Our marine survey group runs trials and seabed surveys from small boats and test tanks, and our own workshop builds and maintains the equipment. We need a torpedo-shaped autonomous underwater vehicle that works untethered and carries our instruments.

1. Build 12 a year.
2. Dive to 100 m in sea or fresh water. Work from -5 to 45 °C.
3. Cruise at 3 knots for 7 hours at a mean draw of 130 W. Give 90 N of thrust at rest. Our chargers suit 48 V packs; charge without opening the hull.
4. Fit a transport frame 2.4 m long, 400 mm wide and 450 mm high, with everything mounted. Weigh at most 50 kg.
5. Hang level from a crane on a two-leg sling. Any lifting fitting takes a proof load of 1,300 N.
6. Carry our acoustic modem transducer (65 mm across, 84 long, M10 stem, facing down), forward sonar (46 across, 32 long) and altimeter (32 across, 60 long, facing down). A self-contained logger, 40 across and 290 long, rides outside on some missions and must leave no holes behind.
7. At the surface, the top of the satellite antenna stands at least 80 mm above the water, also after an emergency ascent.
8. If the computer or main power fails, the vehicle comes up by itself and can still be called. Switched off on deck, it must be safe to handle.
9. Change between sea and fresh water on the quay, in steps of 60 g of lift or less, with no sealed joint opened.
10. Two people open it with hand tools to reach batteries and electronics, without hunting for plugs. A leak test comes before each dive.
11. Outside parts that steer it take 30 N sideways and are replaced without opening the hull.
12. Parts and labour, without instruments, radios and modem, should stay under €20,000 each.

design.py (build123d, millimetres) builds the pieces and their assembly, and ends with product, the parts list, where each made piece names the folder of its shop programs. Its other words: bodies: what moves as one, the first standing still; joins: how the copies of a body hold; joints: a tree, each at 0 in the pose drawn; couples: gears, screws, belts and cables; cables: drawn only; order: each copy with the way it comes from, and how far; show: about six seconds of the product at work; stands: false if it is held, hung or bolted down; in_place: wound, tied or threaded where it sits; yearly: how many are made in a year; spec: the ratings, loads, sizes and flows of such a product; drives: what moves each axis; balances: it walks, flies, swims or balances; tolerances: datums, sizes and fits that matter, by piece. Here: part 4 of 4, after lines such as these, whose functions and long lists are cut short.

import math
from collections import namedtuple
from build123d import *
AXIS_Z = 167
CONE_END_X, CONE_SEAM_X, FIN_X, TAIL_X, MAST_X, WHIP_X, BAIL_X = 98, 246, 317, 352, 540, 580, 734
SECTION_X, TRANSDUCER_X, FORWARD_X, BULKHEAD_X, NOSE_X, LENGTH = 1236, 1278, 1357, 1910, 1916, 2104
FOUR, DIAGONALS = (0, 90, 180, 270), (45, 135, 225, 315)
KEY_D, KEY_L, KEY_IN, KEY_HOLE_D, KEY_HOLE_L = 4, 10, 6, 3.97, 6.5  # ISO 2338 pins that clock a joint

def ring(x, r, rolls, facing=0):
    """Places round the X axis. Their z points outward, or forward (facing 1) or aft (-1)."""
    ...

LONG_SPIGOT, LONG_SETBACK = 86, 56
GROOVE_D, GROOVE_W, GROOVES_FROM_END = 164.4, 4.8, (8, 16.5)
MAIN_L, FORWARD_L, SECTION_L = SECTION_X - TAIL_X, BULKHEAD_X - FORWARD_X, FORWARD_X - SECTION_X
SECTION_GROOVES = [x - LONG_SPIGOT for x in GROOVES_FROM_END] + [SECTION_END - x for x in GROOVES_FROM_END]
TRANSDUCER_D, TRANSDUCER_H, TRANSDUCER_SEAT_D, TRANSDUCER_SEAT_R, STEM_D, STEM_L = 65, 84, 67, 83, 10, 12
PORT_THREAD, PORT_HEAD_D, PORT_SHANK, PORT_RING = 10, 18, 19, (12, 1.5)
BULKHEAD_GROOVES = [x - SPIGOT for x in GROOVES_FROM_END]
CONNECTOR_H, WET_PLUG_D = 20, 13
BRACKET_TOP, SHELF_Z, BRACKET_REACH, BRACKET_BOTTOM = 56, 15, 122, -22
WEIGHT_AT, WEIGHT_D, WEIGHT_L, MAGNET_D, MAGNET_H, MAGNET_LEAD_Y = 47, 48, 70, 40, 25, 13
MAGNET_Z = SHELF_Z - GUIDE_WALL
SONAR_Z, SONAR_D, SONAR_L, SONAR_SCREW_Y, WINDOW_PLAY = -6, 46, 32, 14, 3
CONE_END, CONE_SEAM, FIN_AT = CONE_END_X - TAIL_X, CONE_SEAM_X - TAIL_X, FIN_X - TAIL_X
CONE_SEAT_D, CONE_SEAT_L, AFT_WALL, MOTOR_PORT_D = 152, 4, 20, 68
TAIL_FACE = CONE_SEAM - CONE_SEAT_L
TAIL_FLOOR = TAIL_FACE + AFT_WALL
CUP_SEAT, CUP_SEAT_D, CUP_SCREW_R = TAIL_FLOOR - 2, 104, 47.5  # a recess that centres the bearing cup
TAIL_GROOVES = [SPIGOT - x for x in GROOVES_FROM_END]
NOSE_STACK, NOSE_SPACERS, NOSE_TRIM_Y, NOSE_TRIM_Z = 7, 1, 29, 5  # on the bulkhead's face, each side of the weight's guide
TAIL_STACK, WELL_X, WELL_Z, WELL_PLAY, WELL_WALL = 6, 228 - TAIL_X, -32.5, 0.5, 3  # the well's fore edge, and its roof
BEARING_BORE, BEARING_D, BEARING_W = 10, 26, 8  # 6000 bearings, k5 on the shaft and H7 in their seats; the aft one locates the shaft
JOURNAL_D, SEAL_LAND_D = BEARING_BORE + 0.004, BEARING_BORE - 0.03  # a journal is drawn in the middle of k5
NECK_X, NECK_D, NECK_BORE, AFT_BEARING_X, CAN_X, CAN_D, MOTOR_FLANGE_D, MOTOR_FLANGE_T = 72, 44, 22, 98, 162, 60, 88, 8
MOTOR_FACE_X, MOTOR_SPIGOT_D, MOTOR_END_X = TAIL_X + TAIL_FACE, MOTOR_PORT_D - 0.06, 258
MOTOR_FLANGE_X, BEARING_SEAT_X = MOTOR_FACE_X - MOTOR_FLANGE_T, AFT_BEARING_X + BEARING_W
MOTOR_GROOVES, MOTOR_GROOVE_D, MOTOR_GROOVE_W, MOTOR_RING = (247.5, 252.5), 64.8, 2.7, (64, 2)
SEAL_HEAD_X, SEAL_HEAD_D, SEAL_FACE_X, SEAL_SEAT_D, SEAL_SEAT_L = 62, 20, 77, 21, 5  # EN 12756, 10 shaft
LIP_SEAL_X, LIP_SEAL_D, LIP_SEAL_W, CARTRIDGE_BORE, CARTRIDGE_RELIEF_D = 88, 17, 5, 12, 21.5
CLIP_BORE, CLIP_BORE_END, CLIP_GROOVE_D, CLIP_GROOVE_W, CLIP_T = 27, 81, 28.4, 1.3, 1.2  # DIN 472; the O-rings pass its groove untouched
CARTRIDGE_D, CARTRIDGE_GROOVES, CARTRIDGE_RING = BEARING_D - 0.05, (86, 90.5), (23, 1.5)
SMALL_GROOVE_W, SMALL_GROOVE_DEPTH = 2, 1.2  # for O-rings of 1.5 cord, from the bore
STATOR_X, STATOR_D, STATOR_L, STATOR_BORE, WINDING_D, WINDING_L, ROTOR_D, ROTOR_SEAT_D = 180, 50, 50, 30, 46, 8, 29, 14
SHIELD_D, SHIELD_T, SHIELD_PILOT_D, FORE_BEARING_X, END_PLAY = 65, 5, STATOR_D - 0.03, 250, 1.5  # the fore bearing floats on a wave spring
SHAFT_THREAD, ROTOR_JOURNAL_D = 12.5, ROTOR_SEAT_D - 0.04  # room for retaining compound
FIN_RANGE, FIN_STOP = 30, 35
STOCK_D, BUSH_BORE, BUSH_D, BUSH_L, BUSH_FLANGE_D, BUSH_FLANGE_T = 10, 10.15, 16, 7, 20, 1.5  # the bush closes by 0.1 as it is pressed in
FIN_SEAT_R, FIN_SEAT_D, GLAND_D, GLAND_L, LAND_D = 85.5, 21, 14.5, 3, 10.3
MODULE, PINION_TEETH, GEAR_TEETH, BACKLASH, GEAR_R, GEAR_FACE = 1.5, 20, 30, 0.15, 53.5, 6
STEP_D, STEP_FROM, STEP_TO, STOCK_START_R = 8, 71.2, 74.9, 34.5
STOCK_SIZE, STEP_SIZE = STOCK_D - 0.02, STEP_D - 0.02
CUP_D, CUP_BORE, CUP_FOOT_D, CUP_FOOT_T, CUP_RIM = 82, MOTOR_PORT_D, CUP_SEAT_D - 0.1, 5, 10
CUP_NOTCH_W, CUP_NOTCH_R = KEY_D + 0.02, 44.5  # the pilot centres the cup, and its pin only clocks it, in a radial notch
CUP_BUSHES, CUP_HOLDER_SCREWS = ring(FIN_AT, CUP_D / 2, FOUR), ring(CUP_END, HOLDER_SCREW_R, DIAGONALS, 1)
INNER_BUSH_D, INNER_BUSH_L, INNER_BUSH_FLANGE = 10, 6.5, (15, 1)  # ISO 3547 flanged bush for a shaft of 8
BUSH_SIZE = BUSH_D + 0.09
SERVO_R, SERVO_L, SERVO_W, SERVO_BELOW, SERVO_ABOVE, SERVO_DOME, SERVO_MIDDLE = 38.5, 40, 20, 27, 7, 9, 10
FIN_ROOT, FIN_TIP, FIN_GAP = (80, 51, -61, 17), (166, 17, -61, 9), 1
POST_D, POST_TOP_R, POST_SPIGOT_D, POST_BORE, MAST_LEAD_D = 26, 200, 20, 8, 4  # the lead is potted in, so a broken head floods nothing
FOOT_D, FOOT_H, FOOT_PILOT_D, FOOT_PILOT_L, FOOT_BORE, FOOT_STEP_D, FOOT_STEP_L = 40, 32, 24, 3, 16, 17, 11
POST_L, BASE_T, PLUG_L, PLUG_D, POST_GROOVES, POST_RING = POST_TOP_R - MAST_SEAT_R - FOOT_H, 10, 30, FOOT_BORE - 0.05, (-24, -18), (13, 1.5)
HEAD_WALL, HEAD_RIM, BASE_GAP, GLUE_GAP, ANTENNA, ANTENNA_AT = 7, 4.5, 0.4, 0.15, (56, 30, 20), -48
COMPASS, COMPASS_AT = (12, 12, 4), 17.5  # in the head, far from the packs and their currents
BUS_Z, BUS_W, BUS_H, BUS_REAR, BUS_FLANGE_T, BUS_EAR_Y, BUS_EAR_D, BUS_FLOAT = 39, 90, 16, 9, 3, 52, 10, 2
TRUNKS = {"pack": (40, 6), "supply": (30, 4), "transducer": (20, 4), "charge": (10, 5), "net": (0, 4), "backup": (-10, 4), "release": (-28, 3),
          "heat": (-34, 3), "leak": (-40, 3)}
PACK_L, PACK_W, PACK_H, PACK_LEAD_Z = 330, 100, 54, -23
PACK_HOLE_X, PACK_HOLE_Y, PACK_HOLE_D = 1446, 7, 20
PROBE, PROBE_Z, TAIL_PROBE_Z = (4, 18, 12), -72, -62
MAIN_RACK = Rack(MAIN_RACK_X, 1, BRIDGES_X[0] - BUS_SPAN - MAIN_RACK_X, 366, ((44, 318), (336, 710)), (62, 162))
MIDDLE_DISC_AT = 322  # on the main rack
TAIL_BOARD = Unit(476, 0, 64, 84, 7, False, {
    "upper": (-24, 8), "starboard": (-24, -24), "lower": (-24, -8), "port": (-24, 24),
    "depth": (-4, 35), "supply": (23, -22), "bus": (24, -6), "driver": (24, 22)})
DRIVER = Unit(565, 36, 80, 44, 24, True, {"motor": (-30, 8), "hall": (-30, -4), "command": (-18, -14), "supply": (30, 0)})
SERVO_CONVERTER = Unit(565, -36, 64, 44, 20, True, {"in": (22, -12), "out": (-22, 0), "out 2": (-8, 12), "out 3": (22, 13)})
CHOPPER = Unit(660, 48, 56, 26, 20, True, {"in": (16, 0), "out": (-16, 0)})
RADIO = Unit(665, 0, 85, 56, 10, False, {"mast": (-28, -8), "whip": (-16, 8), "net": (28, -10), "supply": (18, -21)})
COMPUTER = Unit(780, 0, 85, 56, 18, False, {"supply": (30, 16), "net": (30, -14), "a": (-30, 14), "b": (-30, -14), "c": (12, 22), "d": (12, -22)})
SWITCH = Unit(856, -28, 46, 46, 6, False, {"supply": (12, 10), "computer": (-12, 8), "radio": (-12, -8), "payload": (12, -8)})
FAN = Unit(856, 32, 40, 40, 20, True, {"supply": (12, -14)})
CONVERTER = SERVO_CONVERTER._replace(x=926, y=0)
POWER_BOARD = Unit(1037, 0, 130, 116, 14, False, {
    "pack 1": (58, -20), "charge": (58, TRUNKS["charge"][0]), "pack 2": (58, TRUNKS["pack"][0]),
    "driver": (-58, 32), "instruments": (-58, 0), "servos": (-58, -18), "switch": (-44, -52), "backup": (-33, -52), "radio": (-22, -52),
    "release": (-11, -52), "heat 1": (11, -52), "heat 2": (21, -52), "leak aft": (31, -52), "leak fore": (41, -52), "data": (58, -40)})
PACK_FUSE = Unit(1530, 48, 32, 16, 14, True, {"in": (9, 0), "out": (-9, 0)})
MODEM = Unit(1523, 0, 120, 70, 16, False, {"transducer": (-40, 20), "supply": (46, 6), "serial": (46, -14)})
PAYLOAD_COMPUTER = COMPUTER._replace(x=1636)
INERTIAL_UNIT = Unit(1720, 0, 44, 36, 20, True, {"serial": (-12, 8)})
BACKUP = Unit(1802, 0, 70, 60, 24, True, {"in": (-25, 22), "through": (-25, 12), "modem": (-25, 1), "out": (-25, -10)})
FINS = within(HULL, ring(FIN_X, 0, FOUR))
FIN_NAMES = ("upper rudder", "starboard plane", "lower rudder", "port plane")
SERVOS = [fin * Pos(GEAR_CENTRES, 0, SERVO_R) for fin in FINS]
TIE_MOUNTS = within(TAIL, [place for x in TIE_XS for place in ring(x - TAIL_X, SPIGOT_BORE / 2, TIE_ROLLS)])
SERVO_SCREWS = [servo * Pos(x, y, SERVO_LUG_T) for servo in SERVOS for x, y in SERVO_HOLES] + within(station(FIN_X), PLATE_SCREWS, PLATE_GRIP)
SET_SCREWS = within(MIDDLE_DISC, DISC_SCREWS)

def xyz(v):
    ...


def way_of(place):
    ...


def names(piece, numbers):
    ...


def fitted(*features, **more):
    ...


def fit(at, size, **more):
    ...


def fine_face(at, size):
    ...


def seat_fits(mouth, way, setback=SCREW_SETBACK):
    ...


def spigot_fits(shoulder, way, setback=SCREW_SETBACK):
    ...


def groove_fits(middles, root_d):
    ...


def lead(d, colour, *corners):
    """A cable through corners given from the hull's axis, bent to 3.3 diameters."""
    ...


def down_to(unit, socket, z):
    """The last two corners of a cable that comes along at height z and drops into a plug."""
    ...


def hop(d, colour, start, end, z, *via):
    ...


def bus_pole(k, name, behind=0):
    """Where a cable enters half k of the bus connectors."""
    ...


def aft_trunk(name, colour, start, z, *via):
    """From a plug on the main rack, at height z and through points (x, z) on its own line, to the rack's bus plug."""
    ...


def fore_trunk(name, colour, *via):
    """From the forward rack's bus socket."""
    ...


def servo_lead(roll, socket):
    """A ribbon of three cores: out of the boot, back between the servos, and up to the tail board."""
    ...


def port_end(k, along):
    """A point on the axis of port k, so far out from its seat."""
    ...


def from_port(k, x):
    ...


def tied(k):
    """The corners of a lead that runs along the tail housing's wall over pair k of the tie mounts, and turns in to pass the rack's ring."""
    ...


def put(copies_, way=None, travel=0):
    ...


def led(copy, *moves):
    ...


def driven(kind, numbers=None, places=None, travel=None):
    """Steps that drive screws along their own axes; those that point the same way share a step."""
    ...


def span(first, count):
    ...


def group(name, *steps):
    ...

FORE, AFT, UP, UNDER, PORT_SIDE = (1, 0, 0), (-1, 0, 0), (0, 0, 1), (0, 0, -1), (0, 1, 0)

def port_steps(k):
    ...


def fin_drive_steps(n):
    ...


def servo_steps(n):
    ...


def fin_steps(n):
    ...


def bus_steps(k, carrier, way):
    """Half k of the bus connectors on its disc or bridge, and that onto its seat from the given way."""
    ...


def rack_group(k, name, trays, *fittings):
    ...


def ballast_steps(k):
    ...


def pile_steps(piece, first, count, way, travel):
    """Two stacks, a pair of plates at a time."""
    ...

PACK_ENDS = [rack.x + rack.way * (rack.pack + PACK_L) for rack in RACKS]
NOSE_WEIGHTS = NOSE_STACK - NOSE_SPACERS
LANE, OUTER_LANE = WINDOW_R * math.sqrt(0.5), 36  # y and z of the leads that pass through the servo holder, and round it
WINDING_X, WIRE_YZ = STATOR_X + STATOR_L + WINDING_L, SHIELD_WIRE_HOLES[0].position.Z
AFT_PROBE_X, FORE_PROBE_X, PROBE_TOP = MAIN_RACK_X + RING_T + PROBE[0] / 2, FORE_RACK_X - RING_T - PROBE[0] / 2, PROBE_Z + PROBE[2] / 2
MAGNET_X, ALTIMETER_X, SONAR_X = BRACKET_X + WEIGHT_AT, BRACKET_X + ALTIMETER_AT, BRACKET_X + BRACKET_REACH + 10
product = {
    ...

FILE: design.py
    "joints": [
        {"name": "propeller", "type": "hinge", "on": "hull", "moves": "propeller", "at": [BEARING_SEAT_X, 0, AXIS_Z], "axis": list(FORE)},
        *[{"name": name, "type": "hinge", "on": "hull", "moves": name, "at": xyz((fin * Pos(0, 0, FIN_SEAT_R)).position), "axis": way_of(fin),
           "range": [-FIN_RANGE, FIN_RANGE]} for name, fin in zip(FIN_NAMES, FINS)],
        *[{"name": f"{name} pinion", "type": "hinge", "on": "hull", "moves": f"{name} pinion", "at": xyz((servo * Pos(0, 0, SERVO_ABOVE)).position),
           "axis": way_of(servo)} for name, servo in zip(FIN_NAMES, SERVOS)],
    ],
    "couples": [{"follows": f"{fin} pinion", "drive": fin, "ratio": -GEAR_TEETH / PINION_TEETH, "between": [f"Pinion-{n}", f"Fin gear-{n}"]}
                for n, fin in enumerate(FIN_NAMES, 1)],
    "drives": [
        {"joint": "propeller", "by": ["Thruster stator-1", "Thruster rotor-1"], "rated": 1.0, "peak": 2.0, "speed": 18000, "brake": False},
        *[{"joint": fin, "by": [f"Servo case-{n}", f"Servo output-{n}"], "rated": 1.0, "peak": 2.5, "speed": 220, "brake": False}
          for n, fin in enumerate(FIN_NAMES, 1)],
    ],
    # Rails
    #   48 V, 20 A: each pack reaches the power board's bus through a 20 A fuse and an ideal diode, so neither feeds the other; the forward
    #     pack has a fuse at its own end too. A 15 A fuse and Q5 to Q7 feed the thruster driver (8 A, limited to 15 A); a 5 A fuse and Q8 feed
    #     both converters. The diodes take nothing back, so the brake chopper burns what the thruster returns: up to 12 A at 57 V,
    #     between a full pack's 54.6 V and the driver's 60.
    #   54.6 V, 10 A: the charging port feeds each pack through a 15 A fuse, the switch Q12 and Q13, and an ideal diode; it is dead without a
    #     charger. The charger wakes the monitor, which closes that switch only while both packs are between 0 and 45 C and no probe is wet.
    #   5 V, 10 A: servo converter to the tail board, and from there to the four servos (2 A each at stall) and the depth sensor.
    #   12 V, 6 A: instrument converter to computer, fan, Ethernet switch, payload computer and the backup battery.
    #   12 V, 4 A, unbroken: backup battery to the acoustic modem and, over the power board, to radio, monitor and release coil.
    # Drives and inputs
    #   Thruster: phases and Hall lines to the driver, whose command comes from the tail board.
    #   Servos and depth sensor: the tail board, on RS-485 to the computer. Sonar, altimeter, inertial unit, modem: the payload computer.
    #   Aerials and compass: the radio board.
    #   Pack voltages, current, both thermistors and the leak probes: the power board's monitor, on I2C to the computer. A flat or hot pack,
    #     or a probe under about 100 kilohms, makes the vehicle drive up and report. The monitor pulses the release coil on command,
    #     or by itself when the switch opens or the computer is silent for 5 s, but then only if a depth reported in the last 10 s
    #     was over 5 m. The tail board stops the thruster when the computer's commands cease.
    # Stop: a hand magnet, swept over the tail cone, sets and resets the switch. The open switch turns Q5 to Q8 off in about a millisecond.
    #   From the start of a mission until it is ended by command, the monitor latches the backup battery on through Q15: a broken switch
    #   or lead then stops the drives, and below 5 m the weight drops, with radio and modem alive. Outside a mission the backup goes off with the
    #   switch, and the weight stays on its permanent magnet.
    "cables": [
        lead(6, "red", (PACK_ENDS[0], 18, PACK_LEAD_Z), (1110, 18, PACK_LEAD_Z), (1110, 18, 58), *down_to(POWER_BOARD, "pack 1", 58)),
        lead(2, "white", (PACK_ENDS[0], -24, PACK_LEAD_Z), (1110, -24, PACK_LEAD_Z), (1110, -24, 34), *down_to(POWER_BOARD, "heat 1", 34)),
        *[lead(TRUNKS[name][1], colour, bus_pole(1, name), bus_pole(2, name)) for name, colour in (
            ("pack", "red"), ("supply", "red"), ("net", "blue"), ("backup", "orange"), ("release", "red"), ("heat", "white"), ("leak", "blue"))],
        aft_trunk("pack", "red", (POWER_BOARD, "pack 2"), BUS_Z),
        fore_trunk("pack", "red", (1485, 44, 47), *down_to(PACK_FUSE, "out", 47)),

        lead(6, "red", (PACK_ENDS[1], PACK_HOLE_Y + 3, PACK_LEAD_Z), (PACK_HOLE_X, PACK_HOLE_Y + 3, PACK_LEAD_Z), (PACK_HOLE_X, PACK_HOLE_Y + 3, 58),
             *down_to(PACK_FUSE, "in", 58)),
        aft_trunk("heat", "white", (POWER_BOARD, "heat 2"), BUS_Z, (1090, BUS_Z)),
        fore_trunk("heat", "white", (1456, -20, 24), (PACK_HOLE_X, PACK_HOLE_Y - 5, 24), (PACK_HOLE_X, PACK_HOLE_Y - 5, PACK_LEAD_Z),
                   (PACK_ENDS[1], PACK_HOLE_Y - 5, PACK_LEAD_Z)),
        aft_trunk("charge", "red", (POWER_BOARD, "charge"), BUS_Z),
        lead(5, "red", port_end(6, -PORT_SHANK), (port_end(6, 0)[0], TRUNKS["charge"][0], 0), bus_pole(1, "charge", 30), bus_pole(1, "charge")),
        hop(5, "red", (POWER_BOARD, "driver"), (CHOPPER, "in"), 59),
        hop(5, "red", (CHOPPER, "out"), (DRIVER, "supply"), 53),
        hop(4, "red", (POWER_BOARD, "servos"), (SERVO_CONVERTER, "in"), 56, (900, -42)),
        hop(4, "red", (POWER_BOARD, "instruments"), (CONVERTER, "in"), 46),
        hop(4, "orange", (SERVO_CONVERTER, "out"), (TAIL_BOARD, "supply"), 48),
        lead(6, "black", (WINDING_X, WIRE_YZ, WIRE_YZ), (274, WIRE_YZ, WIRE_YZ), (304, LANE, LANE), (404, LANE, LANE), (456, 44, 57),
             *down_to(DRIVER, "motor", 57)),
        lead(3, "grey", (WINDING_X, -WIRE_YZ, WIRE_YZ), (274, -WIRE_YZ, WIRE_YZ), (304, -LANE, LANE), (396, -LANE, LANE), (424, -16, 48),
             *down_to(DRIVER, "hall", 48)),
        hop(3, "grey", (TAIL_BOARD, "driver"), (DRIVER, "command"), 52),
        *[core for roll, socket in zip(FOUR, ("upper", "starboard", "lower", "port")) for core in servo_lead(roll, socket)],
        lead(3, "grey", *from_port(1, 266), *tied(1), (404, OUTER_LANE, OUTER_LANE), (420, 44, 30), *down_to(TAIL_BOARD, "depth", 30)),
        lead(3, "yellow", *from_port(0, 266), *tied(0), (410, -OUTER_LANE, OUTER_LANE), (500, -58, 42), (660, -58, 42),
             (700, -48, 42), *down_to(POWER_BOARD, "switch", 42)),
        lead(2, "blue", (TAIL_X + TAIL_FLOOR + PROBE[0], 0, TAIL_PROBE_Z + 3), (273, 0, TAIL_PROBE_Z + 3), *tied(2),
             (404, OUTER_LANE, -OUTER_LANE), (AFT_PROBE_X, 6, -58), (AFT_PROBE_X, 6, PROBE_TOP)),
        lead(2, "blue", (AFT_PROBE_X, -6, PROBE_TOP), (AFT_PROBE_X, -6, -50), (424, -54, -16), (424, -54, 36), (520, -63, 37), (690, -46, 36),
             (1000, -45, 29), (1056, -45, 29), *down_to(POWER_BOARD, "leak aft", 29)),
        aft_trunk("leak", "blue", (POWER_BOARD, "leak fore"), BUS_Z, (1100, BUS_Z)),
        fore_trunk("leak", "blue", (FORE_PROBE_X - 1, -40, 34), (FORE_PROBE_X, -6, PROBE_TOP)),
        hop(3, "grey", (TAIL_BOARD, "bus"), (COMPUTER, "a"), 41, (620, -6), (650, 19)),
        hop(3, "grey", (POWER_BOARD, "data"), (COMPUTER, "d"), 30, (1060, -36), (900, -42), (830, -42)),
        hop(3, "red", (CONVERTER, "out 2"), (COMPUTER, "supply"), 46),
        hop(3, "red", (CONVERTER, "out"), (SWITCH, "supply"), 44),
        hop(3, "red", (POWER_BOARD, "radio"), (RADIO, "supply"), 47, (1015, -28), (960, -46), (740, -42)),
        hop(2, "red", (COMPUTER, "c"), (FAN, "supply"), 41),
        hop(4, "blue", (COMPUTER, "net"), (SWITCH, "computer"), 36),
        hop(4, "blue", (RADIO, "net"), (SWITCH, "radio"), 42),
        aft_trunk("net", "blue", (SWITCH, "payload"), 50, (1010, 50), (1060, BUS_Z)),
        fore_trunk("net", "blue", (1520, -4, 42), *down_to(PAYLOAD_COMPUTER, "net", 42)),
        aft_trunk("supply", "red", (CONVERTER, "out 3"), 50, (1060, 50), (1090, BUS_Z)),
        fore_trunk("supply", "red", (1560, 28, 56), *down_to(BACKUP, "in", 56)),
        hop(3, "red", (BACKUP, "through"), (PAYLOAD_COMPUTER, "supply"), 48),
        hop(3, "orange", (BACKUP, "modem"), (MODEM, "supply"), 52),
        hop(3, "grey", (MODEM, "serial"), (PAYLOAD_COMPUTER, "b"), 32),
        hop(3, "grey", (INERTIAL_UNIT, "serial"), (PAYLOAD_COMPUTER, "a"), 44),
        aft_trunk("backup", "orange", (POWER_BOARD, "backup"), BUS_Z, (1060, BUS_Z)),
        fore_trunk("backup", "orange", (1520, -10, 52), *down_to(BACKUP, "out", 52)),
        aft_trunk("release", "red", (POWER_BOARD, "release"), BUS_Z, (1070, BUS_Z)),
        fore_trunk("release", "red", (1560, -28, 61), (1800, -20, 61), (1830, 40, 61), *reversed(from_port(5, 1862))),
        # The aerials' leads are long enough to be plugged in while the main tube is half on.
        lead(MAST_LEAD_D, "black", (MAST_X + ANTENNA_AT + ANTENNA[0] / 2, 0, POST_TOP_R + BASE_T + 13), (MAST_X, 0, POST_TOP_R + BASE_T + 13), (MAST_X, 0, 51),
             (620, -30, 52), (810, -30, 52), (810, -2, 52), *down_to(RADIO, "mast", 52)),
        lead(2, "grey", (MAST_X + COMPASS_AT - COMPASS[0] / 2, 4, POST_TOP_R + BASE_T + 2), (MAST_X + 6, 4, POST_TOP_R + BASE_T + 2),
             (MAST_X - 6, 10, POST_TOP_R + BASE_T + 2), (MAST_X + ANTENNA_AT + ANTENNA[0] / 2, 10, POST_TOP_R + BASE_T + 2)),
        lead(3, "black", port_end(8, -PORT_SHANK), (WHIP_X, 0, 54), (620, 24, 52), (810, 24, 52), (810, 3, 52), *down_to(RADIO, "whip", 52)),
        lead(4, "black", (TRANSDUCER_X, 0, STEM_L - TRANSDUCER_SEAT_R), (TRANSDUCER_X, 0, -20), bus_pole(2, "transducer", 40),
             bus_pole(2, "transducer")),
        lead(4, "black", bus_pole(3, "transducer"), *down_to(MODEM, "transducer", BUS_Z)),
        lead(4, "green", *from_port(3, 1850), (1800, 33, 44), (1700, 28, 44), *down_to(PAYLOAD_COMPUTER, "c", 44)),
        lead(4, "green", *from_port(4, 1850), (1800, -26, 46), *down_to(PAYLOAD_COMPUTER, "d", 46)),
        lead(4, "black", port_end(3, CONNECTOR_H), port_end(3, 70), (SONAR_X, 0, 36), (SONAR_X, 0, SONAR_Z + SONAR_D / 2)),
        lead(4, "black", port_end(4, CONNECTOR_H), port_end(4, 55), (ALTIMETER_X, 0, 32), (ALTIMETER_X, 0, SHELF_Z)),
        lead(3, "black", port_end(5, CONNECTOR_H), port_end(5, 34), (MAGNET_X, MAGNET_LEAD_Y, 34), (MAGNET_X, MAGNET_LEAD_Y, MAGNET_Z)),
    ],
    "order": [
        put("Tail housing-1"), put("Key pin-1", PORT_SIDE, 10), put("Key pin-2", FORE, 145), put("Leak probe-1", FORE, 140),
        *[put(f"Tie mount-{n}", [-c for c in way_of(mount)], 15) for n, mount in enumerate(TIE_MOUNTS, 1)],
        *[step for k in range(3) for step in port_steps(k)],  # the leads are tied down while the housing is empty
        group("bearing cup", put("Bearing cup-1"), *[put(f"Inner bush-{n}", way_of(fin), 10) for n, fin in enumerate(FINS, 1)]),
        put("@bearing cup", FORE, 140), *driven("Cup"),
        *[step for n in span(1, 4) for step in fin_drive_steps(n)],
        group("thruster", put("Motor housing-1"), put("Thruster stator-1", FORE, 95),
              group("rotor", put("Propeller shaft-1"), put("Thruster rotor-1", FORE, 85), put(["Bearing outer ring-2", "Bearing inner ring-2"], FORE, 12)),
              put("@rotor", FORE, 230),
              group("shield", put("Bearing shield-1"), put("Wave washer-1", AFT, 12), put(names("Wire grommet", (1, 2)), FORE, 16)),
              put("@shield", FORE, 15), *driven("Shield"), put(["Bearing outer ring-1", "Bearing inner ring-1"], AFT, 80), put("Shaft circlip-1", AFT, 70),
              group("cartridge", put("Seal cartridge-1"), put("Shaft seal-1", AFT, 20), put("Cartridge O-ring-1", FORE, 15),
                    put("Cartridge O-ring-2", FORE, 15)),
              put("@cartridge", AFT, 70), put("Face seal seat-1", AFT, 55), put("Circlip-1", AFT, 50),
              put("Face seal head-1", AFT, 55),  # after the circlip, whose lugs don't pass over it
              put("Propeller washer-1", AFT, 35), put("Motor O-ring-1", FORE, 25), put("Motor O-ring-2", FORE, 25)),
        put("@thruster", AFT, 30), *driven("Motor"),
        group("servo unit", put("Servo holder-1"), *[put([f"Servo case-{n}", f"Servo output-{n}"], FORE, 50) for n in span(1, 4)],
              put("Servo plate-1", FORE, 15), *driven("Servo screw", span(17, 4), SERVO_SCREWS, 20),
              *[step for n in span(1, 4) for step in servo_steps(n)]),
        put("@servo unit", FORE, 80), *driven("Holder"),
        group("cone", put("Tail cone-1"), put(names("Cone insert", (1, 2)), UNDER, 50)),
        put("@cone", AFT, 220), *driven("Cone", travel=150), put("Duct-1", AFT, 70), *driven("Duct"),
        led("Drive pin-1", (0, 0, 16), (-40, 0, 0)), put("Propeller-1", AFT, 35), put("Spinner-1", AFT, 10), *driven("Spinner"),
        put("Hull O-ring-2", FORE, 35), put("Hull O-ring-1", FORE, 35),
        rack_group(0, "Main", (0, 1), put("Rack disc-1", FORE, MAIN_RACK.length - MIDDLE_DISC_AT + 5), *driven("Disc screw", (1, 2), SET_SCREWS, 18),
                   *ballast_steps(0)),
        put("@main rack", FORE, 20), *driven("Rack", span(1, 4)),
        group("main hull", put("Main tube-1"), put("Bail-1", UP, 10), put("Whip boss-1", UP, 10), put("Mast foot-1", UP, 10),
              *port_steps(8),
              group("mast", put("Mast post-1"), put("Antenna base-1", UP, 15), put(["Antenna module-1", "Compass-1"], UP, 10),
                    put("Antenna head-1", UP, 40), {"put": ["Mast potting-1"], "in_place": "poured"},
                    put("Mast O-ring-2", UNDER, 16), put("Mast O-ring-1", UNDER, 16)),
              put("@mast", UP, 35), put("Mast screw, nylon patch-1", PORT_SIDE, 10)),
        put("@main hull", FORE, 800), *driven("Tail"),
        group("transducer section", put("Transducer section-1"), put(names("Key pin", (3, 4)), PORT_SIDE, 10),
              put("Hull O-ring-4", AFT, 25), put("Hull O-ring-3", AFT, 25), put("Hull O-ring-6", FORE, 25), put("Hull O-ring-5", FORE, 25),
              put("Transducer O-ring-1", UNDER, 12), put("Modem transducer-1", UNDER, 25), *port_steps(6), *port_steps(7),
              put("Anode-1", PORT_SIDE, 10), *driven("Anode"),
              *bus_steps(1, "Connector bridge-1", AFT), *bus_steps(2, "Connector bridge-2", FORE), *driven("Bridge")),
        put("@transducer section", FORE, 115), *driven("Hull", span(1, 8)),  # this bare joint parts the vehicle in service, with no plug to pull
        group("bow", put("Fore bulkhead-1"), put("Key pin-5", PORT_SIDE, 10), put("Hull O-ring-8", AFT, 25), put("Hull O-ring-7", AFT, 25),
              *[step for k in range(3, 6) for step in port_steps(k)],
              rack_group(1, "Forward", (2,), *ballast_steps(1)),
              put("@forward rack", AFT, 20), *driven("Rack", (5, 6)), *driven("Rack", (7, 8)),
              put(["Desiccant-1", "Tray grommet-1"], UP, 30)),
        group("forward section", put("Forward tube-1"), put("Bail-2", UP, 10), put("@bow", FORE, 530), *driven("Hull", span(17, 8))),
        put("@forward section", FORE, 75), *driven("Hull", span(9, 8)),
        group("nose sensors", put("Nose bracket-1"), put("Forward sonar-1", FORE, 10), *driven("Sensor", (1, 2)),
              put(["Weight guide-1", "Altimeter-1"], UNDER, 40), put("Release magnet-1", UNDER, 105), *driven("Sensor", (3, 4)), *driven("Magnet")),
        put("@nose sensors", FORE, 30), *driven("Bracket"),
        *pile_steps("Trim spacer", 1, NOSE_SPACERS, FORE, 30), *pile_steps("Trim weight", 1, NOSE_WEIGHTS, FORE, 30), *driven("Nose trim"),
        put("Nose fairing-1", FORE, 170), *driven("Nose"),
        *pile_steps("Trim weight", 1 + 2 * NOSE_WEIGHTS, TAIL_STACK, UNDER, 50), put("Trim cover-1", UNDER, 25), *driven("Cover"),
        *[step for n in span(1, 4) for step in fin_steps(n)],
        put("Hydrophone logger-1", UNDER, 20),
        *[{"put": [wrap], "in_place": "wound"} for wrap in names("Tape wrap", (1, 2))], {"put": ["Rope lashing-1"], "in_place": "tied"},
        put("Ejector spring-1", UNDER, 110), put("Drop weight-1", UNDER, 85),
    ],
    "show": [
        {"move": {"propeller": 720}, "seconds": 1},
        {"move": {"propeller": 1800, "starboard plane": 25, "port plane": -25}, "seconds": 1, "steady": True},
        {"move": {"propeller": 2880, "starboard plane": 0, "port plane": 0, "upper rudder": 30, "lower rudder": -30}, "seconds": 1, "steady": True},
        {"move": {"propeller": 3960, "upper rudder": -30, "lower rudder": 30}, "seconds": 1, "steady": True},
        {"move": {"propeller": 5040, "starboard plane": -30, "port plane": 30, "upper rudder": 0, "lower rudder": 0}, "seconds": 1, "steady": True},
        {"move": {"propeller": 5760, "starboard plane": 0, "port plane": 0}, "seconds": 1},
    ],
    "tolerances": {
        "Main tube": fitted(*seat_fits(0, 1), *seat_fits(MAIN_L, -1, LONG_SETBACK)),
        "Forward tube": fitted(*seat_fits(0, 1), *seat_fits(FORWARD_L, -1)),
        # A fin's two bushes lie in housing and cup. Both are placed from the seat, pilot and pin that join them, and stay 0.3 in line at worst.
        "Tail housing": fitted(*spigot_fits(0, 1), *groove_fits(TAIL_GROOVES, GROOVE_D), fine_face((TAIL_FACE + 10, MOTOR_PORT_D / 2, 0), "H8"),
                               fit((CUP_SEAT + 1, CUP_SEAT_D / 2, 0), "H7"),
                               *[feature for place in ring(FIN_AT, FIN_SEAT_R, FOUR) for feature in (
                                   fit(xyz((place * Pos(BUSH_D / 2, 0, -BUSH_L / 2)).position), "H7", position=0.1),
                                   fine_face(xyz((place * Pos(GLAND_D / 2, 0, -BUSH_L - GLAND_L / 2)).position), "H8"))],
                               datums=[[CUP_SEAT, 0, -CUP_SCREW_R], [CUP_SEAT + 1, CUP_SEAT_D / 2, 0], [CUP_SEAT - 3, KEY_HOLE_D / 2, CUP_SCREW_R]]),
        "Transducer section": fitted(*spigot_fits(0, -1, LONG_SETBACK), *spigot_fits(SECTION_L, 1), *groove_fits(SECTION_GROOVES, GROOVE_D)),
        "Fore bulkhead": fitted(*spigot_fits(0, -1), *groove_fits(BULKHEAD_GROOVES, GROOVE_D)),
        "Motor housing": fitted(fine_face((AFT_BEARING_X + 4, BEARING_D / 2, 0), "H7"), fit((CLIP_BORE_END - 2, CLIP_BORE / 2, 0), "H9"),
                                fit((STATOR_X + 20, STATOR_D / 2, 0), "H7"), fine_face((MOTOR_FACE_X + 2, MOTOR_SPIGOT_D / 2, 0), "js8"),
                                *groove_fits(MOTOR_GROOVES, MOTOR_GROOVE_D)),
        "Bearing shield": fitted(fine_face((-4, BEARING_D / 2, 0), "H7"), fit((-4, SHIELD_PILOT_D / 2, 0), "js7")),
        "Seal cartridge": fitted(fit((SEAL_FACE_X + 2, (CLIP_BORE - 0.1) / 2, 0), "h9"), fit((AFT_BEARING_X - 3, CARTRIDGE_D / 2, 0), "js8"),
                                 fine_face((SEAL_FACE_X + 3, SEAL_SEAT_D / 2, 0), "H8"), fine_face((LIP_SEAL_X + 2, LIP_SEAL_D / 2, 0), "H8"),
                                 *groove_fits(CARTRIDGE_GROOVES, BEARING_D - 2 * SMALL_GROOVE_DEPTH)),
        "Propeller shaft": fitted(*[fine_face((x + 4, JOURNAL_D / 2, 0), "js5") for x in (AFT_BEARING_X, FORE_BEARING_X)],
                                  fine_face((SEAL_FACE_X, SEAL_LAND_D / 2, 0), "h7"), fit((STATOR_X + 20, ROTOR_JOURNAL_D / 2, 0), "js7")),
        "Fin shaft": fitted(fine_face((0, STOCK_SIZE / 2, FIN_SEAT_R - BUSH_L), "js6"), fine_face((0, STEP_SIZE / 2, GEAR_R), "js6")),
        "Fin bush": fitted(fit((BUSH_SIZE / 2, 0, -2), "js8"), fit((BUSH_BORE / 2, 0, -BUSH_L / 2), "H8")),
        "Fin gear": fitted(fit((0, STEP_D / 2, GEAR_FACE), "H7")),
        "Bearing cup": fitted(fit((CUP_SEAT + 2, CUP_FOOT_D / 2, 0), "js7"),
                              *[fit(xyz((place * Pos(INNER_BUSH_D / 2, 0, -3)).position), "H7", position=0.1) for place in CUP_BUSHES],
                              datums=[[CUP_SEAT, 0, -CUP_SCREW_R], [CUP_SEAT + 2, CUP_FOOT_D / 2, 0], [CUP_SEAT + 2, CUP_NOTCH_W / 2, CUP_SCREW_R]]),
        "Mast foot": fitted(fine_face((FOOT_BORE / 2, 0, 10), "H8"), fit((FOOT_STEP_D / 2, 0, FOOT_H - 5), "H9")),
        "Mast post": fitted(fit((PLUG_D / 2, 0, -FOOT_STEP_L - 3), "js8"), fit(((FOOT_STEP_D - 0.1) / 2, 0, -5), "h9"),
                            *[fine_face((FOOT_BORE / 2 - SMALL_GROOVE_DEPTH, 0, z), "h9") for z in POST_GROOVES]),
    },
    "stands": False,
    "balances": True,  # it swims
    "spec": {"size": [LENGTH, 2 * FIN_TIP[0], None], "grams": 44000, "depth_m": 100, "volts": 48, "watts": 130, "run_hours": 7, "ip": 68,
             "use": "outdoor, wet", "celsius": [-5, 45],
             "loads": [*[{"on": bail, "newtons": 1300, "way": list(UP)} for bail in names("Bail", (1, 2))],  # proof load: three times the weight
                       {"on": "Propeller-1", "newtons": 90, "way": list(FORE)}, {"on": "Fin-1", "newtons": 30, "way": [0, 1, 0]}]},
}
